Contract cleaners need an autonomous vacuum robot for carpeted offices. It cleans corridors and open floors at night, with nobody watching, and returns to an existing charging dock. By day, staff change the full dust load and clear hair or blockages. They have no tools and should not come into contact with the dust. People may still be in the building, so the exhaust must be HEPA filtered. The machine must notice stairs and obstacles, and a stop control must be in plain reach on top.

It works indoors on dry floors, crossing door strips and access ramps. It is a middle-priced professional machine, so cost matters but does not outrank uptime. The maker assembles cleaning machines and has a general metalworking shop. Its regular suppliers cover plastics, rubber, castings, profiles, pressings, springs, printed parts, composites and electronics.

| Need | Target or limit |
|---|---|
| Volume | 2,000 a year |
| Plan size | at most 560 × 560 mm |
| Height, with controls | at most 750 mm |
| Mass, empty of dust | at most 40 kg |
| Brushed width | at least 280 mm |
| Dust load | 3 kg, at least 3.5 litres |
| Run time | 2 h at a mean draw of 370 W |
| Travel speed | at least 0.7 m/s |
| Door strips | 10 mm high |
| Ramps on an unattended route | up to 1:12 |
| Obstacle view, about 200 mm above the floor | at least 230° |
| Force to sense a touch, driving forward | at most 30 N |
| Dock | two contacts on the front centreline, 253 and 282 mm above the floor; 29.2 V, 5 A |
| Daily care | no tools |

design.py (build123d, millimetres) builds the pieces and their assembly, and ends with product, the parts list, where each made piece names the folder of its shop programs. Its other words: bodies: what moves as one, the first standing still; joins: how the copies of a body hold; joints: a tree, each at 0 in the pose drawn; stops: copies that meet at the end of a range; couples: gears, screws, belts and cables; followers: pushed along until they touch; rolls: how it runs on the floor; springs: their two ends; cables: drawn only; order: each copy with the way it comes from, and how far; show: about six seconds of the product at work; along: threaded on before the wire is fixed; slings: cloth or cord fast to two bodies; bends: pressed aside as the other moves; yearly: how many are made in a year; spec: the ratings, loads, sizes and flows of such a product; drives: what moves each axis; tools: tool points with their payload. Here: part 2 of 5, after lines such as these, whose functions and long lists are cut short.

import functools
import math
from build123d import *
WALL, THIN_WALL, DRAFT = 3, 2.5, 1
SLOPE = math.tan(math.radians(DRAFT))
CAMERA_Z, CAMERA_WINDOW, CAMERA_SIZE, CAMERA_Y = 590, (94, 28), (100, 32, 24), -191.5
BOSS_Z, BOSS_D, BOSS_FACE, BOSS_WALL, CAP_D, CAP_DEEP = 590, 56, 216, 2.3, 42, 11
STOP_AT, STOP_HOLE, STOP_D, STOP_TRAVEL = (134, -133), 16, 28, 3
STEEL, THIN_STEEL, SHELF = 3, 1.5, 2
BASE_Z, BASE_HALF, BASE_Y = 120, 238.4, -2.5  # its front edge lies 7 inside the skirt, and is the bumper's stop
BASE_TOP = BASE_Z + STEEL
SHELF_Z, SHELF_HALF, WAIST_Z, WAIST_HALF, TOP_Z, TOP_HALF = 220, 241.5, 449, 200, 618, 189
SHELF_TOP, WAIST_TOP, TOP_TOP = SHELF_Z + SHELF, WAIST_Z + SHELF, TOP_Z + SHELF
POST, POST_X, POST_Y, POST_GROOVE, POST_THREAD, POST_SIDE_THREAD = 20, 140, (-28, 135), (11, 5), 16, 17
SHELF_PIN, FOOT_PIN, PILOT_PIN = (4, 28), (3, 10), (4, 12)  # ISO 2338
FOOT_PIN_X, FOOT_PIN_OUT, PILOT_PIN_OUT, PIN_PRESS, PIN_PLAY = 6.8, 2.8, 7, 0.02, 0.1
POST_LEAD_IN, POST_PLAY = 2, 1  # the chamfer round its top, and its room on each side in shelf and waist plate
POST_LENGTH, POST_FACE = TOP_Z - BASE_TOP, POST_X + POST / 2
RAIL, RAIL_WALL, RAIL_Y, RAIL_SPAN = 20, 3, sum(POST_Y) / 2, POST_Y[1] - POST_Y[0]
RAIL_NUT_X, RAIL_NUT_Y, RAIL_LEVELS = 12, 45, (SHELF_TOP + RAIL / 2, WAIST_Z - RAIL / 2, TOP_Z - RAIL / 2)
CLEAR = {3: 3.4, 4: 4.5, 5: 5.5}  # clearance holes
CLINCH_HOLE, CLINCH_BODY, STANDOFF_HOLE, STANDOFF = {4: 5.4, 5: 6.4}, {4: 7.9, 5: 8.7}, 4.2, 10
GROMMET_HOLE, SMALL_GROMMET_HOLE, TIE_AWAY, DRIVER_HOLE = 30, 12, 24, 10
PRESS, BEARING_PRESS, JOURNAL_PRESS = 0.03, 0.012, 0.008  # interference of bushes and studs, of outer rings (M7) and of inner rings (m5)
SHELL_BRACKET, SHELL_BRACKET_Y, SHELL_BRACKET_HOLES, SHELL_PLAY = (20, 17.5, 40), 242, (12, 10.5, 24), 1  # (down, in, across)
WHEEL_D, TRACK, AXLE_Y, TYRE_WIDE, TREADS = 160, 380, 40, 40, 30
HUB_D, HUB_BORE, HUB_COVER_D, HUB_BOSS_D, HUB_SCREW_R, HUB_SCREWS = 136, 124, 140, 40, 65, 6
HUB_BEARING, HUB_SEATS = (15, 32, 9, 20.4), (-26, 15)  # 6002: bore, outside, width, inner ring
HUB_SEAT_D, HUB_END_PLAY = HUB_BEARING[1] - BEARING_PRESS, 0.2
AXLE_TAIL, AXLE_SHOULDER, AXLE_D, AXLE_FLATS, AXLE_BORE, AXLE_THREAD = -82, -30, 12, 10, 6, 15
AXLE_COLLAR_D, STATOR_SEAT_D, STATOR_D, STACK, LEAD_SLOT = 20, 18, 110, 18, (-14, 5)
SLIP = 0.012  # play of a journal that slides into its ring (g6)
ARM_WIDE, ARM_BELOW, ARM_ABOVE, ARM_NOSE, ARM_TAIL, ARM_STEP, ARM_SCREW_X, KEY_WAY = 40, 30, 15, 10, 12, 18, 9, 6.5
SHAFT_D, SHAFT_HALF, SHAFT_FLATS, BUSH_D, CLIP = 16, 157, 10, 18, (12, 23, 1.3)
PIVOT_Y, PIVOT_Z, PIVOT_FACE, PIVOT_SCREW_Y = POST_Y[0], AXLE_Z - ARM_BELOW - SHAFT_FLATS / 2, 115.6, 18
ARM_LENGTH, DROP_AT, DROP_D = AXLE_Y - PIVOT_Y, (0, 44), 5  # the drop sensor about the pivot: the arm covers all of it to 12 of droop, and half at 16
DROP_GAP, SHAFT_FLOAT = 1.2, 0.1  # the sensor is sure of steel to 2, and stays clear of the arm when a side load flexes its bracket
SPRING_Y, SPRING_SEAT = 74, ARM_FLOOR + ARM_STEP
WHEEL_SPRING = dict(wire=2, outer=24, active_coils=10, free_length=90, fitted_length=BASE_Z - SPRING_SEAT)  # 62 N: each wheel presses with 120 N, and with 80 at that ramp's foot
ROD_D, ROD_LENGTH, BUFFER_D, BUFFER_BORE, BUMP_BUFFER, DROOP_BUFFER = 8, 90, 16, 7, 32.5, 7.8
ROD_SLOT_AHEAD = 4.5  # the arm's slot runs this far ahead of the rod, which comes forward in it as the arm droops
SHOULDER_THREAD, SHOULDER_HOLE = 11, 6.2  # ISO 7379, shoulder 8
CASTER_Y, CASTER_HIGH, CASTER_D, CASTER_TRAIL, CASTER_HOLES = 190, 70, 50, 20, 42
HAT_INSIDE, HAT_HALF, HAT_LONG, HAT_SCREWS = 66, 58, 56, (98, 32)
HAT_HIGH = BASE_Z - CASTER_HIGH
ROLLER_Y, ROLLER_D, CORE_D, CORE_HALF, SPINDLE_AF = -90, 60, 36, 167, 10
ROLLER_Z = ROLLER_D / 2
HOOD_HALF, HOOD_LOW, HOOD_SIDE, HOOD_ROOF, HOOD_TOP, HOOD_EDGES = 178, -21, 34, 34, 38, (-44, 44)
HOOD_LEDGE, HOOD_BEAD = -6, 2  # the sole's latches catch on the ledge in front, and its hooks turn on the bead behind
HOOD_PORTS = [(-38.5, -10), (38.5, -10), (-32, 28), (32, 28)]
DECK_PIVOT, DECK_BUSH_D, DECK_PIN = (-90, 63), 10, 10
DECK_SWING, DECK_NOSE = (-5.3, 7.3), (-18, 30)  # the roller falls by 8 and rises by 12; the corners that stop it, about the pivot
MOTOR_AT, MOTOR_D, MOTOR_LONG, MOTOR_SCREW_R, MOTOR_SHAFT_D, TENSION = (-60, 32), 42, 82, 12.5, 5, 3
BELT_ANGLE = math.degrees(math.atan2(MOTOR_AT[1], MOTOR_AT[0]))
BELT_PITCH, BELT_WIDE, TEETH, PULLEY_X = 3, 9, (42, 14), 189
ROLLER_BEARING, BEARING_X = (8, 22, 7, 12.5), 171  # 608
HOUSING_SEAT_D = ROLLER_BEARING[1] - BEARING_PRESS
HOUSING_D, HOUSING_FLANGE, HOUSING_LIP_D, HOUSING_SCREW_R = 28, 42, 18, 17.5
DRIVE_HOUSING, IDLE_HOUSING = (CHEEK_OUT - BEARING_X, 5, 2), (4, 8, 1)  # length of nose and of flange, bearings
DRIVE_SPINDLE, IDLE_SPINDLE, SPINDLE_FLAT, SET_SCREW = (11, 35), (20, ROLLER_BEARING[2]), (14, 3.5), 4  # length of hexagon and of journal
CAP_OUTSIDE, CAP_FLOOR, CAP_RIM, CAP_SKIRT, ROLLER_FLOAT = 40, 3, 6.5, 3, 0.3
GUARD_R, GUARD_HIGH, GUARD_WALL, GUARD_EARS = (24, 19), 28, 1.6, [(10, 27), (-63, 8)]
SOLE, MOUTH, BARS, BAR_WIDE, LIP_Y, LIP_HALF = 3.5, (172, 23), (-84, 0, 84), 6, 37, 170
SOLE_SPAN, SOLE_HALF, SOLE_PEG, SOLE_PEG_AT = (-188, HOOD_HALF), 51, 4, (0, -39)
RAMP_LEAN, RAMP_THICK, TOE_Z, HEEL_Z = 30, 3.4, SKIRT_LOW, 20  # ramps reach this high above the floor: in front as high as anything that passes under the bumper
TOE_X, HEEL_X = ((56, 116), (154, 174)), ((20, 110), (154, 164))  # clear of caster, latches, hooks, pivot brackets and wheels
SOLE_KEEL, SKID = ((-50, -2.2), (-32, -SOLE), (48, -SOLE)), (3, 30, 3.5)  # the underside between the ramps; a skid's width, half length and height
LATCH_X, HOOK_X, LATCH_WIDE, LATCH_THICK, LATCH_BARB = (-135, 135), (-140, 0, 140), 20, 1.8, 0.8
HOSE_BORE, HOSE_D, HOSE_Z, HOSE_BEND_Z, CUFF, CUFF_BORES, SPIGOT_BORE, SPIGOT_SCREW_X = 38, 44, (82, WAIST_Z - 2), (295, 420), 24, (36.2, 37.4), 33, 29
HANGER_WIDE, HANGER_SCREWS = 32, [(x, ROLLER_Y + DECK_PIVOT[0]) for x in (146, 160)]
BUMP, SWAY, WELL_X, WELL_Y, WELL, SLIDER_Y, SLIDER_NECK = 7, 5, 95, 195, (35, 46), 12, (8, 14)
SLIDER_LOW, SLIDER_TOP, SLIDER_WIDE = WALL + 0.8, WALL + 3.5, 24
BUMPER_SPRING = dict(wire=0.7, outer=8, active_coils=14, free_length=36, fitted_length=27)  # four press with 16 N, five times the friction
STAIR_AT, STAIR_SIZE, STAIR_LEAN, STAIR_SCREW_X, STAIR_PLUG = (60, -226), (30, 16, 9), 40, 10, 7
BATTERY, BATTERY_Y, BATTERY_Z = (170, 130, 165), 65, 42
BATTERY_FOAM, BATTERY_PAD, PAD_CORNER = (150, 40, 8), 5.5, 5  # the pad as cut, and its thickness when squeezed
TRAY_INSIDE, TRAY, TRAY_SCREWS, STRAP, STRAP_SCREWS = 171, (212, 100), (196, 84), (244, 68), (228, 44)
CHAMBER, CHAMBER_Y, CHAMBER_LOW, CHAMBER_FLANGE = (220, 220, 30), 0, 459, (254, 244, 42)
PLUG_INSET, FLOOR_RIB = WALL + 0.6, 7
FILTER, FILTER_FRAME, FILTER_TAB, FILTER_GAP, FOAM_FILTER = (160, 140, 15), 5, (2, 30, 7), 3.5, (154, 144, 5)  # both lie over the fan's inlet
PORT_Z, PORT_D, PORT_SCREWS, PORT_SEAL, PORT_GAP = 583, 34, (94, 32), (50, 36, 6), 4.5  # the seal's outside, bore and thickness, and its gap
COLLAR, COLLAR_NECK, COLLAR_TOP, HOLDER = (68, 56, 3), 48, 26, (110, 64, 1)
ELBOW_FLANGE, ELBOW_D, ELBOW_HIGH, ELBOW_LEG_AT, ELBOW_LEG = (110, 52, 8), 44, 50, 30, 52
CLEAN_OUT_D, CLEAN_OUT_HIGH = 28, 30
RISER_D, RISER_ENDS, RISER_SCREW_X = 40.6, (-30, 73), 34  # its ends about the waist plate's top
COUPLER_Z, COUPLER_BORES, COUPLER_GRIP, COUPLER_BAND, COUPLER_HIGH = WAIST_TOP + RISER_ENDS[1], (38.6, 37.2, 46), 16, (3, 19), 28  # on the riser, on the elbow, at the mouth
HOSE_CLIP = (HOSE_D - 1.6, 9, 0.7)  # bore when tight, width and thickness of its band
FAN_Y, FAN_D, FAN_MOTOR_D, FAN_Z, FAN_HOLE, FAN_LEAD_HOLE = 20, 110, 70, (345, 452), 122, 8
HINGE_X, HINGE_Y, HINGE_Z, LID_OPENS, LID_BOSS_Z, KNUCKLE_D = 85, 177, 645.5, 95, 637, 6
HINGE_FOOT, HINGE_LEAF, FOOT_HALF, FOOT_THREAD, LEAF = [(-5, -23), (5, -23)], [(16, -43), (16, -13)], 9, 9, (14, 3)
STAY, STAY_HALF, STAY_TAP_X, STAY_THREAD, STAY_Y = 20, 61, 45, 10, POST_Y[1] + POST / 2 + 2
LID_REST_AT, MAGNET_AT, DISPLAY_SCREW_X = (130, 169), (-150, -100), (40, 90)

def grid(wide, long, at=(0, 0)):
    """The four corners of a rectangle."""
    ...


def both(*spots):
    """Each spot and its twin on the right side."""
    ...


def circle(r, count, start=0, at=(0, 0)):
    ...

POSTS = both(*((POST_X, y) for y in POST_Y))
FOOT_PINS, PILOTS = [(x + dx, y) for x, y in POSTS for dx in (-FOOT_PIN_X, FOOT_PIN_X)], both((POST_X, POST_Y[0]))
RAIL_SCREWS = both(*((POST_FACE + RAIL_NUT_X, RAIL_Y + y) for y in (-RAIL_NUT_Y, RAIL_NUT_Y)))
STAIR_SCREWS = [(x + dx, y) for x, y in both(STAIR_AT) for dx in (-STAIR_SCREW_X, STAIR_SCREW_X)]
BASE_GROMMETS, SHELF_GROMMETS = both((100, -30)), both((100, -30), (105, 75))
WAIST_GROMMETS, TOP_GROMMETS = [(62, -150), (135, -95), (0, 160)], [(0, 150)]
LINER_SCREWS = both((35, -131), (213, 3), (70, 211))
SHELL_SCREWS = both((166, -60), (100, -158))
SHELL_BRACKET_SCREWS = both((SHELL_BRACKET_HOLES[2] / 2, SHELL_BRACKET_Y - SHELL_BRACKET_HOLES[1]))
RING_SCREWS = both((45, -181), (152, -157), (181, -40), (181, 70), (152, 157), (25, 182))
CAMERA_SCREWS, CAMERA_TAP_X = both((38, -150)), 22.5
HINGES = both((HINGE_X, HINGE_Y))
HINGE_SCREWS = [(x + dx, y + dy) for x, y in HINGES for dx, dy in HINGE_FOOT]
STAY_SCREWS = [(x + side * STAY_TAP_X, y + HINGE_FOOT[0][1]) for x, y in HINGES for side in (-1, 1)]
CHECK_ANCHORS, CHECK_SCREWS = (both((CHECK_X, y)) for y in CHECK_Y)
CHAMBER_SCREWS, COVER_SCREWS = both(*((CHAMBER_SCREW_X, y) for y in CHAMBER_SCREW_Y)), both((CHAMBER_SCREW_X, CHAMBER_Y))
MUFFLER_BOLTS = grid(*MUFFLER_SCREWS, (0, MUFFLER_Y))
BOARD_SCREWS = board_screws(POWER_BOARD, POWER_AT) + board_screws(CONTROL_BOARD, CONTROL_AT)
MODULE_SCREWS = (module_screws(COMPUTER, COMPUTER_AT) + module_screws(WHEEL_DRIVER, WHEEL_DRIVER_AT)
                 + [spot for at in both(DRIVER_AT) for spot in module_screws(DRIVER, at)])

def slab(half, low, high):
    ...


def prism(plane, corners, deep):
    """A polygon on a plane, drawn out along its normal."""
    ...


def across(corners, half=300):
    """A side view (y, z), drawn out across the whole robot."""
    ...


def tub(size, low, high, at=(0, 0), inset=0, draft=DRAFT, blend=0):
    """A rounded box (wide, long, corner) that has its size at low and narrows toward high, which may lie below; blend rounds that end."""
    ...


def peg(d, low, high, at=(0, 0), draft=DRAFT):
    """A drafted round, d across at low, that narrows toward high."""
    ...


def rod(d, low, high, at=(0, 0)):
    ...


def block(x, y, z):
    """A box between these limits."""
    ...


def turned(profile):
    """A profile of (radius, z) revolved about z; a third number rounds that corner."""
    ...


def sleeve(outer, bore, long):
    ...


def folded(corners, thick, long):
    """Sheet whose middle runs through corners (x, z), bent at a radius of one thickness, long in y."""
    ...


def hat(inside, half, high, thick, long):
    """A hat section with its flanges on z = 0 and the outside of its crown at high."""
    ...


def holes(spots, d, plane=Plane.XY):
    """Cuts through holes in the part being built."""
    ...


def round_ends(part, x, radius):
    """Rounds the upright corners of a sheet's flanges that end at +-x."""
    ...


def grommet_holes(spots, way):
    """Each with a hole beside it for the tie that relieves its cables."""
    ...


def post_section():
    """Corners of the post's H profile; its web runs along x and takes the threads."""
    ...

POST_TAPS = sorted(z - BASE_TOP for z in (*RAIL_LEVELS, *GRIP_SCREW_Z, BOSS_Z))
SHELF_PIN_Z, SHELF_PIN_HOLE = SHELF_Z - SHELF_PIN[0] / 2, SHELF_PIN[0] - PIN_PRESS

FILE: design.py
FOOT_PIN_HOLE, PILOT_PIN_HOLE = (FOOT_PIN[0] - PIN_PRESS, 10), (PILOT_PIN[0] - PIN_PRESS, 7)  # across and deep


def make_post():
    """It sets every height: the shelf lands on its pin, the waist plate on the rails in its threads, and the top plate on its end.
    Both ends are milled square. Two dowels place and clock its foot, and a pilot pin in each front post centres the head."""
    with BuildPart() as part:
        with BuildSketch():
            Polygon(*post_section(), align=None)
        extrude(amount=POST_LENGTH)
        with BuildPart(mode=Mode.INTERSECT) as pointed:
            Box(POST, POST, POST_LENGTH, align=(Align.CENTER, Align.CENTER, Align.MIN))
            chamfer(pointed.edges().group_by(Axis.Z)[-1], POST_LEAD_IN)
        add([rod(FOOT_PIN_HOLE[0], 0, FOOT_PIN_HOLE[1], spot) for spot in both((FOOT_PIN_X, 0))], mode=Mode.SUBTRACT)
        add(rod(PILOT_PIN_HOLE[0], POST_LENGTH - PILOT_PIN_HOLE[1], POST_LENGTH), mode=Mode.SUBTRACT)
        add([rod(5, 0, POST_THREAD), rod(4.2, 0, POST_THREAD + 3.2)], mode=Mode.SUBTRACT)
        with Locations(Plane.YZ.offset(POST / 2)), Locations([(0, z) for z in POST_TAPS]):
            Hole(2.5, POST_SIDE_THREAD)
            Hole(4.2 / 2)
        holes([(0, SHELF_PIN_Z - BASE_TOP)], SHELF_PIN_HOLE, Plane.YZ)
    return part.part


STAY_HOLE_Y = HINGE_Y + HINGE_FOOT[0][1] - STAY_Y


def make_hinge_stay():
    """A square bar that hangs under z = 0. It spreads a hinge's torque over the top plate, and passes 2 behind a rear post."""
    with BuildPart() as part:
        with BuildSketch(Plane.YZ):
            Rectangle(STAY, STAY, align=(Align.MIN, Align.MAX))
        extrude(amount=STAY_HALF, both=True)
        holes([(x, STAY_HOLE_Y) for x, _ in HINGE_FOOT], CLEAR[4])
        with Locations(both((STAY_TAP_X, STAY_HOLE_Y))):
            Hole(2, STAY_THREAD)
            Hole(3.3 / 2, STAY)
    return part.part


def make_rail():
    """An angle with its corner on the y axis: one leg on two posts, the other on a shelf. It is laid on the posts from the side, and screwed to them first."""
    with BuildPart() as part:
        with BuildSketch(Plane.XZ):
            Polygon((0, 0), (RAIL, 0), (RAIL, RAIL_WALL), (RAIL_WALL, RAIL_WALL), (RAIL_WALL, RAIL), (0, RAIL), align=None)
        extrude(amount=(RAIL_SPAN + POST) / 2, both=True)
        holes([(y, RAIL / 2) for y in (-RAIL_SPAN / 2, RAIL_SPAN / 2)], CLEAR[5], Plane.YZ)
        holes([(RAIL_NUT_X, y) for y in (-RAIL_NUT_Y, RAIL_NUT_Y)], CLINCH_HOLE[4])
    return part.part


def shelf(half):
    """An aluminium plate that slides down the four posts. Of plate and rail one has the nuts, and the other 0.7 of play round each screw."""
    with BuildPart() as part:
        add(slab(half, 0, SHELF))
        with BuildSketch():
            with Locations(POSTS):
                RectangleRounded(POST + 2 * POST_PLAY, POST + 2 * POST_PLAY, POST_PLAY)
        extrude(amount=SHELF, mode=Mode.SUBTRACT)
        holes(RAIL_SCREWS, CLINCH_HOLE[4])
    return part.part


def make_electronics_shelf():
    with BuildPart() as part:
        add(shelf(SHELF_HALF))
        holes([(0, ROLLER_Y)], HOSE_D + 6)
        with BuildSketch():
            with Locations(both((45, -70), (60, -70), (95, 140), (110, 140))):  # exhaust
                SlotOverall(50, 9, rotation=90)
            with Locations((0, 84)):
                SlotOverall(140, 20)
        extrude(amount=SHELF, mode=Mode.SUBTRACT)
        grommet_holes(SHELF_GROMMETS, (0, 1))
        holes(BOARD_SCREWS, STANDOFF_HOLE)
        holes(MODULE_SCREWS, CLINCH_HOLE[4])
        holes(LINER_SCREWS + SHELL_BRACKET_SCREWS, CLEAR[4])
        holes(STAIR_SCREWS, CLEAR[3])
        holes(both(STAIR_AT), STAIR_PLUG + 0.4)
    return part.part


def make_waist_plate():
    with BuildPart() as part:
        add(shelf(WAIST_HALF))
        with BuildSketch():
            with Locations([(x, y + HINGE_FOOT[0][1]) for x, y in HINGES]):  # a driver reaches the hinges' screws through these
                SlotOverall(28, 16)
        extrude(amount=SHELF, mode=Mode.SUBTRACT)
        holes([(0, RISER_Y)], HOSE_BORE + 1.6)
        holes([(0, FAN_Y)], FAN_HOLE)
        grommet_holes(WAIST_GROMMETS, (1, 0))
        holes(MUFFLER_BOLTS + SHELL_SCREWS + RISER_SCREWS, CLINCH_HOLE[4])
    return part.part


ELBOW_WAY = (ELBOW_D + 4, 161)  # the chamber lifts out with its elbow through this notch


def make_top_plate():
    with BuildPart() as part:
        add(slab(TOP_HALF, 0, SHELF))
        with BuildSketch():
            with Locations((0, CHAMBER_Y)):
                RectangleRounded(CHAMBER[0] + 1, CHAMBER[1] + 1, CHAMBER[2] + 0.5)
            RectangleRounded(ELBOW_WAY[0], ELBOW_WAY[1], 3, align=(Align.CENTER, Align.MAX))
            RectangleRounded(ELBOW_FLANGE[0] + 3, CHAMBER[1] / 2 + 11, 3, align=(Align.CENTER, Align.MAX))
            with Locations(PILOTS[1]):
                SlotOverall(CLEAR[4] + 2, CLEAR[4])
        extrude(amount=SHELF, mode=Mode.SUBTRACT)
        holes(PILOTS[:1], CLEAR[4])
        holes(SHELL_SCREWS, DRIVER_HOLE)
        holes([STOP_AT], 26)
        grommet_holes(TOP_GROMMETS, (1, 0))
        holes(STAY_SCREWS + CAMERA_SCREWS + HINGE_SCREWS, CLEAR[4])
        holes(RING_SCREWS + CHAMBER_SCREWS + COVER_SCREWS + CHECK_ANCHORS + RAIL_SCREWS, CLINCH_HOLE[4])
    return part.part


def make_hat_bracket():
    """Carries a caster under the base plate, and the scanner on top of it."""
    with BuildPart() as part:
        add(hat(HAT_INSIDE, HAT_HALF, HAT_HIGH, STEEL, HAT_LONG))
        round_ends(part, HAT_HALF, 4)
        holes(grid(*HAT_SCREWS), CLEAR[5])
        holes(grid(CASTER_HOLES, CASTER_HOLES), CLINCH_HOLE[4])
    return part.part


STRAP_Z = BATTERY_Z + BATTERY[2] + BATTERY_PAD  # the underside of the strap's crown


def battery_hat(size, high, screws, d):
    with BuildPart() as part:
        add(hat(TRAY_INSIDE, size[0] / 2, high, THIN_STEEL, size[1]))
        round_ends(part, size[0] / 2, 4)
        holes(grid(*screws), CLEAR[d])
    return part.part


def make_battery_tray():
    """With the plug drawn and these four screws out, the pack comes down through the base plate."""
    return battery_hat(TRAY, BASE_Z - BATTERY_Z + THIN_STEEL, TRAY_SCREWS, 5)


def make_battery_strap():
    return battery_hat(STRAP, STRAP_Z + THIN_STEEL - BASE_TOP, STRAP_SCREWS, 4)


def pad(size):
    with BuildPart() as part:
        with BuildSketch():
            RectangleRounded(*size[:2], PAD_CORNER)
        extrude(amount=size[2])
    return part.part


def make_battery_pad():
    return pad(BATTERY_FOAM)


def hanging_angle(down, foot, wide):
    """About its outer edge: the foot runs along x under z = 0, and the other leg hangs down."""
    t = THIN_STEEL
    with BuildPart() as part:
        add(folded([(t / 2, -down), (t / 2, -t / 2), (foot, -t / 2)], t, wide))
        round_ends(part, foot, 4)
        fillet(part.edges().filter_by(Axis.X).group_by(Axis.Z)[0], 4)
    return part.part


def make_camera_bracket():
    with BuildPart() as part:
        add(hanging_angle(40, 28, 96))
        add(block((-ELBOW_WAY[1] - CAMERA_Y - CAMERA_SIZE[2], 30), (-ELBOW_WAY[0] / 2, ELBOW_WAY[0] / 2), (-THIN_STEEL, 0)), mode=Mode.SUBTRACT)
        holes([(y - CAMERA_Y - CAMERA_SIZE[2], x) for x, y in CAMERA_SCREWS], CLINCH_HOLE[4])
        holes(both((CAMERA_TAP_X, CAMERA_Z - TOP_Z)), CLEAR[3], Plane.YZ)
    return part.part


def make_shell_bracket():
    down, inward, span = SHELL_BRACKET_HOLES
    with BuildPart() as part:
        add(hanging_angle(*SHELL_BRACKET))
        holes([(inward, y) for y in (-span / 2, span / 2)], CLINCH_HOLE[4])
        holes(both((span / 2, -down)), CLINCH_HOLE[4], Plane.YZ)
    return part.part


def make_display_bar():
    with BuildPart() as part:
        with BuildSketch():
            RectangleRounded(2 * DISPLAY_SCREW_X[1] + 14, 24, 4)
        extrude(amount=THIN_STEEL)
        holes(both(*((x, 0) for x in DISPLAY_SCREW_X)), CLEAR[3])
    return part.part


BOSS_SPACER = (12, 6, BOSS_FACE - CAP_DEEP - BOSS_WALL - POST_FACE)


def make_boss_spacer():
    return sleeve(*BOSS_SPACER)


def make_bumper_slider():
    """Screwed to the base plate through a well's slot; its upstand seats the spring."""
    neck, top = SLIDER_LOW, SLIDER_TOP
    with BuildPart() as part:
        add(tub((*SLIDER_NECK, 0.6), neck, 0, draft=0.5))
        add(tub((SLIDER_WIDE, 16, 1), neck, top))
        add(tub((15, 2.5, 0.5), neck, 13, (0, -6.75)))
        for side in (-1, 1):
            add(tub((2.5, 6, 0.5), neck, 13, (side * 6.25, -9)))
        holes([(0, 0)], CLEAR[4])
    return part.part


# ---------------------------------------------------------------- wheels

HUB_HALF, STACK_HALF = TYRE_WIDE / 2, STACK / 2
AXLE_END = HUB_SEATS[1] + HUB_BEARING[2]
AXLE_COLLAR = HUB_SEATS[0] + HUB_BEARING[2]
AXLE_BORE_END = LEAD_SLOT[0] + 4


def axle_profile():
    """From the threaded tail to the outer end. The outer bearing slides on, so that no pressing force passes its balls."""
    tail, seat, collar, stator = AXLE_D / 2, (HUB_BEARING[0] + JOURNAL_PRESS) / 2, AXLE_COLLAR_D / 2, STATOR_SEAT_D / 2
    shoulder, slip = HUB_SEATS[1] - HUB_END_PLAY, (HUB_BEARING[0] - SLIP) / 2
    return [(tail - 1.2, AXLE_TAIL), (tail, AXLE_TAIL + 1.2), (tail, AXLE_SHOULDER), (seat - 0.4, AXLE_SHOULDER), (seat, AXLE_SHOULDER + 0.4),
            (seat, AXLE_COLLAR), (collar, AXLE_COLLAR), (collar, -STACK_HALF), (stator, -STACK_HALF), (stator, shoulder - 0.5),
            (stator - 0.5, shoulder), (slip, shoulder), (slip, AXLE_END - 0.5), (slip - 0.5, AXLE_END)]


def make_axle():
    """Hollow for the motor's lead, which turns out through a long open slot; two flats take the torque into the arm."""
    with BuildPart() as part:
        add(turned([(AXLE_BORE / 2, AXLE_TAIL), *axle_profile(), (0, AXLE_END), (0, AXLE_BORE_END + 1.8), (AXLE_BORE / 2, AXLE_BORE_END)]))
        for y in (AXLE_FLATS / 2, -AXLE_FLATS / 2 - 5):
            add(block((-10, 10), (y, y + 5), (AXLE_TAIL, AXLE_SHOULDER)), mode=Mode.SUBTRACT)
        with BuildSketch(Plane.ZX.offset(-AXLE_BORE / 2)):
            with Locations((sum(LEAD_SLOT) / 2, 0)):
                SlotOverall(LEAD_SLOT[1] - LEAD_SLOT[0], AXLE_BORE + 0.5)
        extrude(amount=AXLE_COLLAR_D, mode=Mode.SUBTRACT)
    return part.part


def hub_outside(z):
    return HUB_D / 2 - (z + HUB_HALF) * SLOPE


HUB_STEP, HUB_SCREW_DEEP = STACK_HALF + 1, 7


def make_hub_shell():
    """The rotor's cup: it holds the magnet ring and the outer bearing, and carries the tyre."""
    bore, seat, boss, end = HUB_BORE / 2, HUB_SEAT_D / 2, HUB_BOSS_D / 2, HUB_HALF + WALL
    with BuildPart() as part:
        add(turned([(bore + 0.5, -HUB_HALF), (HUB_D / 2, -HUB_HALF), (hub_outside(end - 1), end - 1), (hub_outside(end) - 1, end), (boss + 4, end, 3),
                    (boss - 1, AXLE_END + 4), (0, AXLE_END + 4), (0, AXLE_END + 1), (12.9, AXLE_END + 1), (13, AXLE_END), (seat, AXLE_END),
                    (seat, HUB_SEATS[1] + 0.5), (seat + 0.5, HUB_SEATS[1]), (boss, HUB_SEATS[1]), (boss + 0.3, HUB_HALF, 1.5),
                    (bore - 1.3, HUB_HALF, 2), (bore - 1, HUB_STEP), (bore, HUB_STEP), (bore, 0.5 - HUB_HALF)]))
        for turn in range(0, 180, 60):
            rib = tub((HUB_BORE, 2.4, 0.5), HUB_HALF + 1, HUB_SEATS[1] + 1, draft=2) - rod(HUB_BOSS_D - 2, 0, 30)
            add(rib, rotation=(0, 0, turn + 30))
        for spot in circle(HUB_SCREW_R, HUB_SCREWS):
            add([rod(3, -HUB_HALF, HUB_SCREW_DEEP - HUB_HALF, spot), rod(2.5, -HUB_HALF, HUB_SCREW_DEEP + 2 - HUB_HALF, spot)], mode=Mode.SUBTRACT)
    return part.part


COVER_BACK, COVER_PILOT = HUB_SEATS[0] - 2.5, (HUB_BORE - 0.06, 2)


def make_hub_cover():
    seat, boss, back, pilot = HUB_SEAT_D / 2, HUB_BOSS_D / 2, -HUB_HALF - WALL, COVER_PILOT[0] / 2
    top = COVER_PILOT[1] - HUB_HALF
    with BuildPart() as part:
        add(turned([(13.1, COVER_BACK), (boss - 0.3, COVER_BACK), (boss, back, 1), (HUB_COVER_D / 2 - 0.1, back), (HUB_COVER_D / 2, -HUB_HALF),
                    (pilot, -HUB_HALF), (pilot, top - 0.4), (pilot - 0.4, top), (pilot - 3, top), (pilot - 3.2, -HUB_HALF, 1), (boss + 0.2, -HUB_HALF, 1),
                    (boss, AXLE_COLLAR), (seat + 0.5, AXLE_COLLAR), (seat, AXLE_COLLAR - 0.5), (seat, HUB_SEATS[0]), (13, HUB_SEATS[0])]))
        holes(circle(HUB_SCREW_R, HUB_SCREWS), CLEAR[3])
    return part.part


def make_tyre():
    r = WHEEL_D / 2
    with BuildPart() as part:
        add(turned([(hub_outside(-HUB_HALF), -HUB_HALF), (r - 3, -HUB_HALF), (r, 3 - HUB_HALF), (r, HUB_HALF - 3), (r - 3, HUB_HALF), (hub_outside(HUB_HALF), HUB_HALF)]))
        for side in (1, -1):  # tread notches from both shoulders
            with BuildSketch(Plane.XY.offset(side * 3)):
                with PolarLocations(r, TREADS, start_angle=side * 90 / TREADS):
                    Rectangle(5, 4)
            extrude(amount=side * HUB_HALF, mode=Mode.SUBTRACT)
    return part.part


def make_stator():
    """27 wound teeth on a spoked stack, with a notch for the lead."""
    with BuildPart() as part:
        with BuildSketch():
            Circle(STATOR_D / 2)
            Circle(STATOR_SEAT_D / 2 - 0.02, mode=Mode.SUBTRACT)
            with PolarLocations(22, 6, start_angle=30):
                Circle(7, mode=Mode.SUBTRACT)
            Rectangle(AXLE_BORE + 0.5, 22, align=(Align.CENTER, Align.MIN), mode=Mode.SUBTRACT)
            with PolarLocations(STATOR_D / 2 - 8, 27, start_angle=180 / 27):
                Rectangle(18, 2, mode=Mode.SUBTRACT)
        extrude(amount=STACK_HALF, both=True)
        with BuildSketch():
            with PolarLocations(STATOR_D / 2 - 10, 27):
                Rectangle(14, 6)
        extrude(amount=STACK_HALF + 3.5, both=True)
    return part.part


def make_magnet_ring():
    with BuildPart() as part:
        with BuildSketch():
            Circle(HUB_BORE / 2 - 0.03)
            Circle(STATOR_D / 2 + 0.6, mode=Mode.SUBTRACT)
            with PolarLocations(STATOR_D / 2 + 1.5, 30):
                Rectangle(3.5, 1, mode=Mode.SUBTRACT)
        extrude(amount=HUB_STEP, both=True)
    return part.part


def make_encoder_head():
    with BuildPart() as part:
        add(sleeve(92, 44, 1.6))
        with Locations([(*spot, 0) for spot in circle(26, 1) + circle(41, 3, 60)]):
            Box(5, 5, 1.2, align=(Align.CENTER, Align.CENTER, Align.MAX))
    return part.part


def make_wheel_arm():
    """A channel about the wheel's axle. Its nose is screwed to the pivot shaft. Its floor runs on as a forked tongue that seats the spring,
    and steps up so that the rod's head stays 24 above the ground."""
    side, floor, front = (ARM_WIDE - STEEL) / 2, STEEL / 2 - ARM_BELOW, -ARM_LENGTH - ARM_NOSE
    step, seat = ARM_TAIL + 1 + 1.5 * STEEL, SPRING_Y - AXLE_Y
    rear = seat + WHEEL_SPRING["outer"] / 2 + 6
    with BuildPart() as part:
        add(folded([(-side, ARM_ABOVE), (-side, floor), (side, floor), (side, ARM_ABOVE)], STEEL, ARM_TAIL - front).moved(Pos(0, (front + ARM_TAIL) / 2)))
        fillet(part.edges().filter_by(Axis.X).group_by(Axis.Z)[-1], 3)
        add(folded([(0, floor), (step, floor), (step, floor + ARM_STEP), (rear, floor + ARM_STEP)], STEEL, ARM_WIDE - 4 * STEEL), rotation=(0, 0, 90))
        with BuildSketch(Plane.YZ):
            Circle(AXLE_D / 2 + 0.1)
            Rectangle(AXLE_FLATS + 0.2, 20, mode=Mode.INTERSECT)
        extrude(amount=ARM_WIDE, both=True, mode=Mode.SUBTRACT)
        with BuildSketch(Plane.XY.offset(ARM_STEP - ARM_BELOW)):
            SlotCenterPoint((0, rear), (0, seat - ROD_SLOT_AHEAD), ROD_D + 1)
        extrude(amount=STEEL, mode=Mode.SUBTRACT)
        holes(both((ARM_SCREW_X, -ARM_LENGTH)), CLINCH_HOLE[5])
        holes([(0, -ARM_LENGTH)], KEY_WAY)
    return part.part


PIVOT_HIGH = BASE_Z - PIVOT_Z


def make_pivot_bracket():
    """About the pivot, on its inner face. Its foot lies under a front post, and leaves that post's screw free."""
    half, r, foot = PIVOT_SCREW_Y + 10, BUSH_D / 2 + 3.5, POST_X - PIVOT_FACE
    with BuildPart() as part:
        add(folded([(STEEL / 2, -r - 1), (STEEL / 2, PIVOT_HIGH - STEEL / 2), (foot + 12, PIVOT_HIGH - STEEL / 2)], STEEL, 2 * half))
        with BuildSketch(Plane.YZ):
            with BuildLine():
                flank = [(r, 0), (r, 34), (half, PIVOT_HIGH - 16), (half + 1, PIVOT_HIGH - 16), (half + 1, -r - 2)]
                Polyline(*flank, *((-y, z) for y, z in reversed(flank)))
                ThreePointArc((-r, 0), (0, -r), (r, 0))
            make_face()
        extrude(amount=STEEL, mode=Mode.SUBTRACT)
        round_ends(part, foot + 12, 4)
        holes([(0, 0)], BUSH_D, Plane.YZ)
        holes([DROP_AT], DROP_D, Plane.YZ)
        holes([(foot, y) for y in (-PIVOT_SCREW_Y, PIVOT_SCREW_Y)], CLINCH_HOLE[5])
        holes([(foot, 0)], DRIVER_HOLE + 1)
    return part.part


SHAFT_FLAT_X, CLIP_X, GROOVE = POST_X - ARM_WIDE / 2, PIVOT_FACE - 1 - SHAFT_FLOAT, CLIP[2] + 0.05
SHAFT_HOLES = [(side * (POST_X + x), d) for side in (1, -1) for x, d in ((-ARM_SCREW_X, CLEAR[5]), (0, KEY_WAY), (ARM_SCREW_X, CLEAR[5]))]


def make_pivot_shaft():
    """Along z. Its flatted ends carry the arms; between each pair of screws a key passes up to a front post's screw."""
    r = SHAFT_D / 2
    with BuildPart() as part:
        add(turned([(0, -SHAFT_HALF), (r - 1, -SHAFT_HALF), (r, 1 - SHAFT_HALF), (r, SHAFT_HALF - 1), (r - 1, SHAFT_HALF), (0, SHAFT_HALF)]))
        for low in (CLIP_X - GROOVE, -CLIP_X):
            add(sleeve(SHAFT_D + 1, CLIP[0], GROOVE).moved(Pos(0, 0, low)), mode=Mode.SUBTRACT)
        for z in ((SHAFT_FLAT_X, SHAFT_HALF), (-SHAFT_HALF, -SHAFT_FLAT_X)):
            add([block((-r, r), y, z) for y in ((SHAFT_FLATS / 2, r), (-r, -SHAFT_FLATS / 2))], mode=Mode.SUBTRACT)
        for z, d in SHAFT_HOLES:
            holes([(z, 0)], d, Plane.ZX)
    return part.part


AXLE_SPACER = (16, 13, ARM_WIDE - 2 * STEEL)


def make_axle_spacer():
    return sleeve(*AXLE_SPACER)


def make_bump_buffer():
    return sleeve(BUFFER_D, BUFFER_BORE, BUMP_BUFFER)


def make_droop_buffer():
    return sleeve(BUFFER_D, BUFFER_BORE, DROOP_BUFFER)


def coil(spring):
    return sleeve(spring["outer"], spring["outer"] - 2 * spring["wire"], spring["fitted_length"])


def make_wheel_spring():
    return coil(WHEEL_SPRING)


def make_bumper_spring():
    return coil(BUMPER_SPRING)

def make_caster_plate():
    """About the middle of its top face."""
    with BuildPart() as part:
        add(pad((54, 54, 2.5)).moved(Pos(0, 0, -2.5)))
        add([rod(36, -7, -2), rod(10, -13.2, -2), rod(16, -15, -13.2)])
        holes(grid(CASTER_HOLES, CASTER_HOLES), CLEAR[4])
    return part.part


CASTER_AXLE = (CASTER_TRAIL, CASTER_D / 2 - CASTER_HIGH)


def make_caster_fork():
    y, z = CASTER_AXLE
    with BuildPart() as part:
        add(sleeve(38, 10.1, 6).moved(Pos(0, 0, -13.1)))
        for x in (-13, 11):
            add(prism(Plane.YZ.offset(x), [(-13, -12), (13, -12), (y + 7, z + 3), (y + 6, z - 6), (y - 5, z - 7)], 2))
        add(Plane.YZ * rod(6, -15, 15, CASTER_AXLE))
    return part.part


def make_caster_wheel():
    r = CASTER_D / 2
    return turned([(3.05, -10.8), (6, -10.8), (7, -7), (r - 7, -7), (r - 6, -10), (r - 2, -10), (r, -7), (r, 7), (r - 2, 10), (r - 6, 10), (r - 7, 7), (7, 7), (6, 10.8), (3.05, 10.8)])


# ---------------------------------------------------------------- brush deck, about the roller's axis

def hood_section():
    """The hood's profile (y, z) with its four screw ports."""
    with BuildSketch() as section:
        (front, rear), side, out = HOOD_EDGES, HOOD_SIDE, HOOD_SIDE + THIN_WALL
        Polygon((front, HOOD_LOW), (-side, HOOD_LOW), (-side, 16), (-24, HOOD_ROOF), (24, HOOD_ROOF), (side, 16), (side, HOOD_LOW), (rear, HOOD_LOW),
                (rear, HOOD_LOW + 3), (out, HOOD_LOW + 3), (out, 16.6), (24.6, HOOD_TOP), (-24.6, HOOD_TOP), (-out, 16.6), (-out, HOOD_LOW + 4), (front, HOOD_LOW + 4), align=None)
        with Locations((rear, HOOD_LOW + HOOD_BEAD)):
            Circle(HOOD_BEAD)
        with Locations((front, HOOD_LEDGE)):
            Rectangle(-front - out, 4, align=(Align.MIN, Align.MAX))
        with Locations(HOOD_PORTS):
            Circle(4)
            Circle(3.3 / 2, mode=Mode.SUBTRACT)
    return section.sketch


PORT_THREAD = 11


def make_hood():
    with BuildPart() as part:
        with BuildSketch(Plane.YZ):
            add(hood_section())
        extrude(amount=HOOD_HALF, both=True)
        for low in (-HOOD_HALF, HOOD_HALF - PORT_THREAD):
            add([Plane.YZ * rod(4, low, low + PORT_THREAD, port) for port in HOOD_PORTS], mode=Mode.SUBTRACT)
        add([rod(SPIGOT_BORE, 0, HOOD_TOP), *(rod(3, 0, HOOD_TOP, spot) for spot in both((SPIGOT_SCREW_X, 0)))], mode=Mode.SUBTRACT)
        add(rod(SOLE_PEG + 0.5, HOOD_LOW, HOOD_LOW + 4, SOLE_PEG_AT), mode=Mode.SUBTRACT)
    return part.part


MOTOR_SCREWS = circle(MOTOR_SCREW_R, 4, BELT_ANGLE, MOTOR_AT)  # a key reaches all four with the belt on
HOUSING_SCREWS = both((HOUSING_SCREW_R, 0))
HANGER_FACE, HANGER_HIGH = HOOD_HALF - 1.5, BASE_Z - ROLLER_Z - DECK_PIVOT[1]


def cheek():
    """Flat, in the deck's side view. The nose above the pivot meets the base plate at both ends of the float."""
    y, z = DECK_PIVOT
    front, rear = ((y + reach, z + (HANGER_HIGH - reach * math.sin(turn)) / math.cos(turn)) for reach, turn in zip(DECK_NOSE, map(math.radians, DECK_SWING)))
    with BuildPart() as part:
        with BuildSketch() as side:
            Polygon((-45, HOOD_LOW), (45, HOOD_LOW), (45, -4), (38, 14), (38, 35), (-36, 48), rear, front, (front[0], z - 8), (-78, 4), align=None)
            fillet([corner for corner in side.vertices() if corner.Y < z], 3)
        extrude(amount=STEEL)
        holes(HOOD_PORTS, CLEAR[4])
        holes([DECK_PIVOT], DECK_BUSH_D)
    return part.part


def make_deck_cheek():
    """The left one carries the motor and the drive spindle, which stay when the roller comes out."""
    with BuildPart() as part:
        add(cheek())
        with BuildSketch():
            Circle(HOUSING_D / 2 + 0.1)
            with Locations(MOTOR_AT):
                SlotOverall(12.5 + TENSION, 12.5, rotation=BELT_ANGLE)
                SlotOverall(2 * MOTOR_SCREW_R + CLEAR[3] + TENSION, CLEAR[3], rotation=BELT_ANGLE)
            with Locations(MOTOR_SCREWS[1::2]):
                SlotOverall(CLEAR[3] + TENSION, CLEAR[3], rotation=BELT_ANGLE)
        extrude(amount=STEEL, mode=Mode.SUBTRACT)
        holes(HOUSING_SCREWS + GUARD_EARS, 3)
    return part.part


def make_idle_cheek():
    """The roller's idle end lies in its slot."""
    with BuildPart() as part:
        add(cheek())
        with BuildSketch():
            with Locations((0, -15)):
                SlotOverall(HOUSING_FLANGE + 30.3, HOUSING_FLANGE + 0.3, rotation=90)
        extrude(amount=STEEL, mode=Mode.SUBTRACT)
    return part.part


def make_deck_hanger():
    """About the deck's pivot, on the hanger's outer face. With its screws out, the deck comes down."""
    reach = HANGER_SCREWS[0][0] - HANGER_FACE - 8
    with BuildPart() as part:
        add(folded([(-STEEL / 2, -9), (-STEEL / 2, HANGER_HIGH - STEEL / 2), (reach, HANGER_HIGH - STEEL / 2)], STEEL, HANGER_WIDE))
        chamfer(part.edges().filter_by(Axis.X).group_by(Axis.Z)[0], 9)
        round_ends(part, -reach, 3)
        holes([(0, 0)], SHOULDER_HOLE, Plane.YZ)
        holes([(x - HANGER_FACE, y - ROLLER_Y - DECK_PIVOT[0]) for x, y in HANGER_SCREWS], CLEAR[4])
    return part.part


def housing(nose, flange, bearings):
    """Its nose, which takes the bearings, stands on z = 0."""
    body, seat, lip, floor = HOUSING_D / 2, HOUSING_SEAT_D / 2, HOUSING_LIP_D / 2, bearings * ROLLER_BEARING[2]
    return turned([(seat + 0.4, 0), (body - 0.5, 0), (body, 0.5), (body, nose), (HOUSING_FLANGE / 2, nose), (HOUSING_FLANGE / 2, nose + flange),
                   (lip, nose + flange), (lip, floor), (seat, floor), (seat, 0.4)])


def make_bearing_housing():
    with BuildPart() as part:
        add(housing(*DRIVE_HOUSING))
        holes(HOUSING_SCREWS, CLEAR[3])
    return part.part


def make_idle_housing():
    return housing(*IDLE_HOUSING)


HEXAGON_TIP = (4.5, 1.5)  # the lead-in's radius and length


def journal(long, bearings):
    """From a spindle's outer end to its hexagon: a slip fit for the pulley, if it has one, then the bearings' seat."""
    slip, seat, step = ROLLER_BEARING[0] / 2 - 0.01, (ROLLER_BEARING[0] + JOURNAL_PRESS) / 2, bearings * ROLLER_BEARING[2] + 0.5
    if long < step:
        return [(seat - 0.5, long), (seat, long - 0.5), (seat, 0)]
    return [(slip - 0.5, long), (slip, long - 0.5), (slip, step + 0.5), (seat, step), (seat, 0)]


def spindle(hexagon, long, bearings):
    """Hexagon bar along z: below z = 0 it plugs into the roller, and above it runs in the bearings."""
    r, lead = HEXAGON_TIP
    with BuildPart() as part:
        with BuildSketch():
            RegularPolygon(SPINDLE_AF / 2, 6, major_radius=False)
        extrude(amount=-hexagon)
        add(turned([(0, -hexagon), (r, -hexagon), (r + lead, lead - hexagon), (r + lead, 0), (0, 0)]), mode=Mode.INTERSECT)
        add(turned([(0, long), *journal(long, bearings), (0, 0)]))
    return part.part


def make_spindle():
    """It drives the roller, and has a flat for the pulley's set screw."""
    (long, level), end = SPINDLE_FLAT, DRIVE_SPINDLE[1]
    with BuildPart() as part:
        add(spindle(*DRIVE_SPINDLE, DRIVE_HOUSING[2]))
        add(block((-5, 5), (level, 5), (end - long, end)), mode=Mode.SUBTRACT)
    return part.part


def make_idle_spindle():
    """It pulls out of the roller by hand, with its bearing and housing, so that hair slides off."""
    return spindle(*IDLE_SPINDLE, IDLE_HOUSING[2])


STRIP_FOOT, STRIP_SEAT = (6, 4), 11.4


def core_section():
    """The roller's tube, with a hexagon bore and four slots for bristle strips."""
    wide, deep = STRIP_FOOT
    with BuildSketch() as section:
        Circle(CORE_D / 2)
        with BuildSketch(mode=Mode.SUBTRACT):
            Circle(CORE_D / 2 - 1.6)
            Circle(7.4, mode=Mode.SUBTRACT)
            with PolarLocations(STRIP_SEAT + 3, 4):
                Rectangle(9.4, wide + 3.4, mode=Mode.SUBTRACT)
            with PolarLocations(9, 4):
                Rectangle(6, 1.8, mode=Mode.SUBTRACT)
        with PolarLocations(STRIP_SEAT + deep / 2, 4):
            Rectangle(deep + 0.3, wide + 0.3, mode=Mode.SUBTRACT)
        with PolarLocations(CORE_D / 2, 4):
            Rectangle(7, 3.4, mode=Mode.SUBTRACT)
        RegularPolygon(SPINDLE_AF / 2 + 0.15, 6, major_radius=False, mode=Mode.SUBTRACT)
    return section.sketch


def make_roller_core():
    with BuildPart() as part:
        with BuildSketch():
            add(core_section())
        extrude(amount=CORE_HALF, both=True)
    return part.part


def make_bristle_strip():
    """Tufts on a plastic foot, with gaps where the sole's bars pass."""
    (wide, deep), pitch = STRIP_FOOT, 8.4
    tufts = [k * pitch for k in range(-19, 20) if all(abs(k * pitch - bar) > BAR_WIDE for bar in BARS)]
    with BuildPart() as part:
        add(block((STRIP_SEAT, STRIP_SEAT + deep), (-wide / 2, wide / 2), (0.1 - CORE_HALF, CORE_HALF - 0.1)))
        with BuildSketch(Plane.YZ.offset(STRIP_SEAT + deep)):
            with Locations([(0, z) for z in tufts]):
                Rectangle(2.8, 5.5)
        extrude(amount=ROLLER_D / 2 - STRIP_SEAT - deep)
    return part.part


def make_roller_cap():
    """Pushed on the core's end, where it shuts the slots and two keys clock it. Its hub meets the inner ring, and its rim keeps hair out."""
    out, grip, well, hub = CAP_OUTSIDE / 2, CORE_D / 2 - 0.05, HOUSING_D / 2 + 3, BEARING_X - CORE_HALF - ROLLER_FLOAT
    with BuildPart() as part:
        add(turned([(0, 0), (grip, 0), (grip, 0.5 - CAP_SKIRT), (grip + 0.5, -CAP_SKIRT), (out - CAP_SKIRT * SLOPE, -CAP_SKIRT), (out, 0), (out - CAP_RIM * SLOPE, CAP_RIM),
                    (well, CAP_RIM), (well - 0.1, CAP_FLOOR, 0.8), (8, CAP_FLOOR), (7.5, hub), (0, hub)]))
        add([tub((3, 3, 0.4), 0, 0.5 - CAP_SKIRT, spot) for spot in both((grip - 0.5, 0))])
        with BuildSketch():
            RegularPolygon(SPINDLE_AF / 2 + 0.15, 6, major_radius=False)
        extrude(amount=hub, taper=-DRAFT, mode=Mode.SUBTRACT)
    return part.part


LATCH_FACE, HOOK_FACE, HOOK_TIP = HOOD_EDGES[0] - 0.1, HOOD_EDGES[1] + HOOD_BEAD + 0.15, HOOD_EDGES[1] - 1
LATCH_CATCH, HOOK_CATCH = HOOD_LEDGE - HOOD_LOW + 0.1, 2 * HOOD_BEAD + 0.15


def sole_windows():
    """The room under each barb and hook, down through the sole."""
    windows = [(x, LATCH_FACE, LATCH_FACE + 3, LATCH_CATCH) for x in LATCH_X] + [(x, HOOK_TIP - 1, HOOK_FACE, HOOK_CATCH) for x in HOOK_X]
    with BuildPart() as part:
        for x, y0, y1, top in windows:
            with BuildSketch(Plane((x, (y0 + y1) / 2, top))):
                Rectangle(LATCH_WIDE + 2, y1 - y0)
            extrude(amount=top + SOLE + 1, dir=(0, 0, -1), taper=-0.5)
    return list(part.solids())


RAMP_SLOPE = math.tan(math.radians(RAMP_LEAN))
RAMP_TIPS = [(y + way * (high - ROLLER_Z - HOOD_LOW - z) / RAMP_SLOPE, high - ROLLER_Z - HOOD_LOW) for (y, z), high, way in ((SOLE_KEEL[0], TOE_Z, -1), (SOLE_KEEL[-1], HEEL_Z, 1))]


def sole_ramps(side_view):
    """One solid for each ramp; side_view gives its corners from the ramp's root and tip."""
    return [across(side_view(root, tip)) & tub((b - a, 2 * abs(tip[0]), 1), -SOLE, 30, (x, 0))
            for root, tip, spans in zip(SOLE_KEEL[::2], RAMP_TIPS, (TOE_X, HEEL_X)) for a, b in spans for x, _ in both(((a + b) / 2, 0))]


def ramp_blade(root, tip):
    return [root, tip, (tip[0], tip[1] + RAMP_THICK), (root[0] - math.copysign((RAMP_THICK - 1) / RAMP_SLOPE, tip[0]), root[1] + 1)]


def skid(x):
    wide, half, high = SKID
    with BuildPart() as part:
        with BuildSketch(Plane.YZ.offset(x)):
            with BuildLine():
                ThreePointArc((-half, -SOLE), (0, -SOLE - high), (half, -SOLE))
                Line((half, -SOLE), (-half, -SOLE))
            make_face()
        extrude(amount=wide, both=True)
        add(tub((wide, 2 * SOLE_HALF, 1), -SOLE, -SOLE - 2 * high, (x, 0), draft=2), mode=Mode.INTERSECT)
    return part.part


def make_sole_plate():
    """Hangs under z = 0, with three bars that keep cords out. Ramps lift it over door strips both ways, and five skids, 2 above the bristles' tips,
    keep it from sinking into the pile. It hooks over the hood's bead and swings up until two latches catch;
    a finger draws each latch forward. A lug at its right end keeps the roller on its drive."""
    (half, gap), (right, left) = MOUTH, SOLE_SPAN
    edges = [-half - BAR_WIDE / 2, *BARS, half + BAR_WIDE / 2]
    y, z, back = LATCH_FACE, LATCH_CATCH, LATCH_FACE - LATCH_THICK
    latch = [(back - 0.3, -1), (y + 0.1, -1), (y + 0.1, z), (y + LATCH_BARB, z), (y + LATCH_BARB - 0.1, z + 0.6), (y - 0.4, z + 3), (y - 0.5, z + 8), (back - 0.1, z + 8)]
    hook = [(HOOK_FACE - 0.1, -1), (HOOK_FACE + 2.6, -1), (HOOK_FACE + 2.4, HOOK_CATCH + 2), (HOOK_TIP + 0.1, HOOK_CATCH + 2), (HOOK_TIP, HOOK_CATCH), (HOOK_FACE - 0.1, HOOK_CATCH)]
    with BuildPart() as part:
        add(tub((left - right, 2 * SOLE_HALF, 2), 0, -SOLE, ((left + right) / 2, 0)))
        add(across([RAMP_TIPS[0], *SOLE_KEEL, RAMP_TIPS[1]]), mode=Mode.INTERSECT)
        add(sole_ramps(ramp_blade))
        for a, b in zip(edges, edges[1:]):
            add(tub((b - a - BAR_WIDE, 2 * gap, 3), 0, -SOLE, ((a + b) / 2, 0), draft=-10), mode=Mode.SUBTRACT)
        add([skid(x) for x in edges])
        add(block((-LIP_HALF - 0.3, LIP_HALF + 0.3), (LIP_Y - 2.7, LIP_Y + 2.7), (-1.5, 0)), mode=Mode.SUBTRACT)
        add(block((-LIP_HALF - 0.3, LIP_HALF + 0.3), (LIP_Y - 1, LIP_Y + 1), (-SOLE, 0)), mode=Mode.SUBTRACT)
        for side_view, spots in ((latch, LATCH_X), (hook, HOOK_X)):
            add([across(side_view) & tub((LATCH_WIDE, 200, 1), -1, 30, (x, 0)) for x in spots])
        add(sole_windows(), mode=Mode.SUBTRACT)
        add(peg(SOLE_PEG, 0, 3, SOLE_PEG_AT, 5))
        add(tub((2.6, 24, 0.5), 0, 9, (-BEARING_X - sum(IDLE_HOUSING[:2]) - 1.4, 0)))
    return part.part


LIP_SECTION = [(-2.5, 0), (-2.5, -1.5), (-0.8, -1.5), (-0.8, -8.5), (0.8, -8.5), (0.8, -1.5), (2.5, -1.5), (2.5, 0)]


def make_lip():
    with BuildPart() as part:
        with BuildSketch(Plane.YZ):
            Polygon(*LIP_SECTION, align=None)
        extrude(amount=LIP_HALF, both=True)
    return part.part


def make_hose_spigot():
    with BuildPart() as part:
        add(tub((2 * SPIGOT_SCREW_X + 14, 46, 12), 0, WALL))
        add(spigot(HOSE_BORE + 0.4, 0, 32))
        fillet(part.faces().filter_by(Plane.XY).sort_by(Axis.Z)[1].inner_wires()[0].edges(), 1.5)
        add(peg(SPIGOT_BORE + 0.6, 0, 32, draft=0.6), mode=Mode.SUBTRACT)
        holes(both((SPIGOT_SCREW_X, 0)), CLEAR[3])
    return part.part


def two_rounds(big, small):
    """The outline round the roller's axis and the motor's, as a belt runs."""
    far, turn = math.hypot(*MOTOR_AT), math.radians(BELT_ANGLE)
    open_by = math.acos((big - small) / far)
    on = lambda centre, r, angle: (centre[0] + r * math.cos(turn + angle), centre[1] + r * math.sin(turn + angle))
    a, b, c, d = on((0, 0), big, open_by), on((0, 0), big, -open_by), on(MOTOR_AT, small, -open_by), on(MOTOR_AT, small, open_by)
    return Face(Wire([Edge.make_three_point_arc(a, on((0, 0), big, math.pi), b), Edge.make_line(b, c),
                      Edge.make_three_point_arc(c, on(MOTOR_AT, small, 0), d), Edge.make_line(d, a)]))


def guard_form(inset, low):
    with BuildPart() as part:
        with BuildSketch(Plane.XY.offset(low)):
            add(two_rounds(*(r - inset - low * SLOPE for r in GUARD_R)))
        extrude(amount=GUARD_HIGH - inset - low, dir=(0, 0, 1), taper=DRAFT)
        fillet(part.edges().group_by(Axis.Z)[-1], 3 - inset)
    return part.part


def make_belt_guard():
    with BuildPart() as part:
        add(guard_form(0, 0))
        add([peg(13, 0, 2, ear) for ear in GUARD_EARS])
        add(guard_form(GUARD_WALL, -1), mode=Mode.SUBTRACT)
        holes(GUARD_EARS, CLEAR[3])
    return part.part


def tip_radius(teeth):
    return teeth * BELT_PITCH / math.tau - 0.38


SET_SCREW_Z = 14


def pulley(teeth, bore, hub_d):
    """HTD 3M, with a flange on each side of the small one and a hub for the set screw."""
    with BuildPart() as part:
        with BuildSketch():
            Circle(tip_radius(teeth))
            with PolarLocations(tip_radius(teeth) - 0.3, teeth):
                Circle(0.9, mode=Mode.SUBTRACT)
        extrude(amount=BELT_WIDE + 2)
        add(rod(hub_d, BELT_WIDE + 2, 17))
        if teeth < 20:
            add([rod(17, z, z + 0.7) for z in (0, BELT_WIDE + 1.3)])
        holes([(0, 0)], bore)
        add(Plane.ZX * rod(3, 0, hub_d, (SET_SCREW_Z, 0)), mode=Mode.SUBTRACT)
    return part.part


def make_belt():  # its 74 teeth are not drawn
    with BuildPart() as part:
        with BuildSketch():
            add(two_rounds(*(tip_radius(teeth) + 1.2 for teeth in TEETH)))
            add(two_rounds(*(tip_radius(teeth) for teeth in TEETH)), mode=Mode.SUBTRACT)
        extrude(amount=BELT_WIDE)
    return part.part


MOTOR_TAPS = circle(MOTOR_SCREW_R, 4, BELT_ANGLE)


def make_brush_motor():
    """About the middle of its front face."""
    with BuildPart() as part:
        add([rod(MOTOR_D, -MOTOR_LONG, 0), rod(12, 0, 2)])
        add([rod(24.6, 11.9 - MOTOR_LONG, -9.9), rod(MOTOR_SHAFT_D + 0.06, 4 - MOTOR_LONG, 2)], mode=Mode.SUBTRACT)
        add([rod(3, -6, 0, spot) for spot in MOTOR_TAPS], mode=Mode.SUBTRACT)
    return part.part


def make_brush_rotor():
    with BuildPart() as part:
        add([rod(24, 12 - MOTOR_LONG, -10), rod(MOTOR_SHAFT_D, 5 - MOTOR_LONG, 28)])
        add(block((-3, 3), (MOTOR_SHAFT_D / 2 - 0.5, 3), (14, 28)), mode=Mode.SUBTRACT)
    return part.part


# ---------------------------------------------------------------- air path

# The inlet lies high in the chamber's front wall: both planes have y up, and z away from the wall
PORT_Y = CHAMBER_Y - CHAMBER[1] / 2 + (TOP_TOP - PORT_Z) * SLOPE
PORT = Plane((0, PORT_Y, PORT_Z), x_dir=(1, 0, 0), z_dir=(0, -1, -SLOPE))
PORT_INSIDE = Plane(PORT.offset(-WALL).origin, x_dir=(-1, 0, 0), z_dir=-PORT.z_dir)
RISER_Y = (PORT.location * Pos(0, 6 - ELBOW_LEG, ELBOW_LEG_AT)).position.Y
RISER_SCREWS = both((RISER_SCREW_X, RISER_Y))


def make_hose():
    """Ribbed. Its soft cuffs are stretched over the spigots of the floating deck and, under the waist plate, of the riser."""
    (low, top), (start, end) = HOSE_Z, HOSE_BEND_Z
    middle = (0, (ROLLER_Y + RISER_Y) / 2, (start + end) / 2)
    bend = Edge.make_tangent_arc((0, ROLLER_Y, start), (0, 0, 1), middle)
    path = Wire([Edge.make_line((0, ROLLER_Y, low), bend @ 0), bend, Edge.make_tangent_arc(middle, bend % 1, (0, RISER_Y, end)), Edge.make_line((0, RISER_Y, end), (0, RISER_Y, top))])
    with BuildPart() as part:
        with BuildSketch(Plane((0, ROLLER_Y, low))):
            Circle(HOSE_D / 2 - 1.8)
            Circle(HOSE_BORE / 2, mode=Mode.SUBTRACT)
        sweep(path=path)
        ribs = [run / path.length for run in range(CUFF + 6, round(path.length) - CUFF - 6, 11)]
        add([Plane(path @ t, z_dir=path % t) * sleeve(HOSE_D, HOSE_BORE + 1, 4) for t in ribs])
        add([sleeve(HOSE_D - 1, bore, CUFF).moved(Pos(0, y, z)) for bore, y, z in zip(CUFF_BORES, (ROLLER_Y, RISER_Y), (low, top - CUFF))])
    return part.part


def spigot(d, low, high, at=(0, 0)):
    """A hose's or seal's seat, with a lead-in at high."""
    with BuildPart() as part:
        add(peg(d, low, high, at, 0.6))
        chamfer(part.edges().sort_by(Axis.Z)[-1 if high > low else 0], 1.2)
    return part.part


def make_riser():
    """A stiff pipe through the waist plate, on whose top its flange lies at z = 0. It holds the hose below, and the seal for the elbow above."""
    low, top = RISER_ENDS
    with BuildPart() as part:
        add(tub((2 * RISER_SCREW_X + 14, 50, 12), 0, WALL))
        add(spigot(RISER_D, 0, top))
        fillet(part.faces().filter_by(Plane.XY).sort_by(Axis.Z)[1].inner_wires()[0].edges(), 1.5)
        add(spigot(HOSE_BORE + 1, 0, low))
        add([peg(SPIGOT_BORE + 0.4, 0, end, draft=-0.6) for end in RISER_ENDS], mode=Mode.SUBTRACT)
        holes(both((RISER_SCREW_X, 0)), CLEAR[4])
    return part.part


def make_riser_seal():
    """Sits on the riser's end at z = 0. Its funnel finds the elbow within 5 as the chamber is lowered, and its band is stretched over it."""
    (seat, band, mouth), (start, end), out = (d / 2 for d in COUPLER_BORES), COUPLER_BAND, (HOSE_D - 1) / 2
    return turned([(seat + 0.8, -COUPLER_GRIP), (out, -COUPLER_GRIP), (out, end), (mouth + 2.5, COUPLER_HIGH), (mouth, COUPLER_HIGH), (band, end), (band, start),
                   (band - 1.2, start), (band - 1.2, 0), (seat, 0), (seat, 2 - COUPLER_GRIP)])


def make_hose_clip():
    bore, wide, thick = HOSE_CLIP
    worm = bore / 2 + thick + 4
    with BuildPart() as part:
        add(sleeve(bore + 2 * thick, bore, wide))
        add(block((-9, 9), (-worm - 4, -bore / 2 - 0.3), (-1, wide + 1)))
        add(Pos(0, -worm, wide / 2) * (Plane.YZ * socket_key(7, 9, 14)))
    return part.part


def make_inlet_elbow():
    """About the chamber's port; its four pads limit the seal's squeeze. Its leg points along -y, and the clean-out lies in line with it."""
    axis = (0, ELBOW_LEG_AT)
    with BuildPart() as part:
        add(peg(ELBOW_D, PORT_GAP, ELBOW_HIGH + 1))
        fillet(part.edges().sort_by(Axis.Z)[-1], 1)
        add(tub(ELBOW_FLANGE, PORT_GAP, PORT_GAP + WALL))
        add([peg(9, PORT_GAP, 0, spot) for spot in grid(*PORT_SCREWS)])
        add([Plane.XZ * spigot(HOSE_BORE + 1, 0, ELBOW_LEG, axis), Plane.XZ * peg(CLEAN_OUT_D + 2 * WALL, 0, -CLEAN_OUT_HIGH, axis)])
        add(peg(ELBOW_D - 2 * WALL, PORT_GAP, ELBOW_HIGH + 1 - WALL), mode=Mode.SUBTRACT)
        add([Plane.XZ * peg(SPIGOT_BORE - 0.4, 0, ELBOW_LEG + 1, axis, -0.6), Plane.XZ * peg(CLEAN_OUT_D, -CLEAN_OUT_HIGH, 0, axis, 0.6)], mode=Mode.SUBTRACT)
        holes(grid(*PORT_SCREWS), CLEAR[4])
    return part.part


PLUG_BEAD = (CLEAN_OUT_D / 2 + 0.3, -7)  # radius and height


def make_elbow_plug():
    """Its flange lies on z = 0, where the suction holds it too; a finger and thumb draw it by its knob."""
    r = CLEAN_OUT_D / 2
    return turned([(0, 0), (r - 2.7, 0), (r - 2.5, -9), (r - 0.8, -9), PLUG_BEAD, (PLUG_BEAD[0], 0), (r + 3, 0), (r + 3, THIN_WALL), (3, THIN_WALL, 1), (2.7, 12, 1), (0, 12)])


HOLDER_HIGH = PORT_GAP + COLLAR[2] + HOLDER[2]


def make_collar_holder():
    """About the port. The bag's collar slides down behind its crown, which presses the collar's foam ring on the wall."""
    with BuildPart() as part:
        add(hat(COLLAR[0] + 4, HOLDER[0] / 2, HOLDER_HIGH, HOLDER[2], HOLDER[1]).moved(Pos(0, COLLAR_TOP - HOLDER[1] / 2)))
        round_ends(part, HOLDER[0] / 2, 4)
        with BuildSketch():
            SlotCenterPoint((0, COLLAR_TOP), (0, 0), COLLAR_NECK + 0.4)
        extrude(amount=HOLDER_HIGH, mode=Mode.SUBTRACT)
        holes(grid(*PORT_SCREWS), CLINCH_HOLE[4])
    return part.part


def make_port_seal():
    return sleeve(*PORT_SEAL)


FILTER_Z = CHAMBER_LOW + WALL + FLOOR_RIB
FOAM_FILTER_Z = FILTER_Z + FILTER[2]


def chamber_form(inset, top):
    size = [side + 2 * (top - TOP_TOP) * SLOPE for side in CHAMBER[:2]]
    return tub((*size, CHAMBER[2] + (top - TOP_TOP) * SLOPE), top, CHAMBER_LOW + inset, (0, CHAMBER_Y), inset, blend=5 - inset)
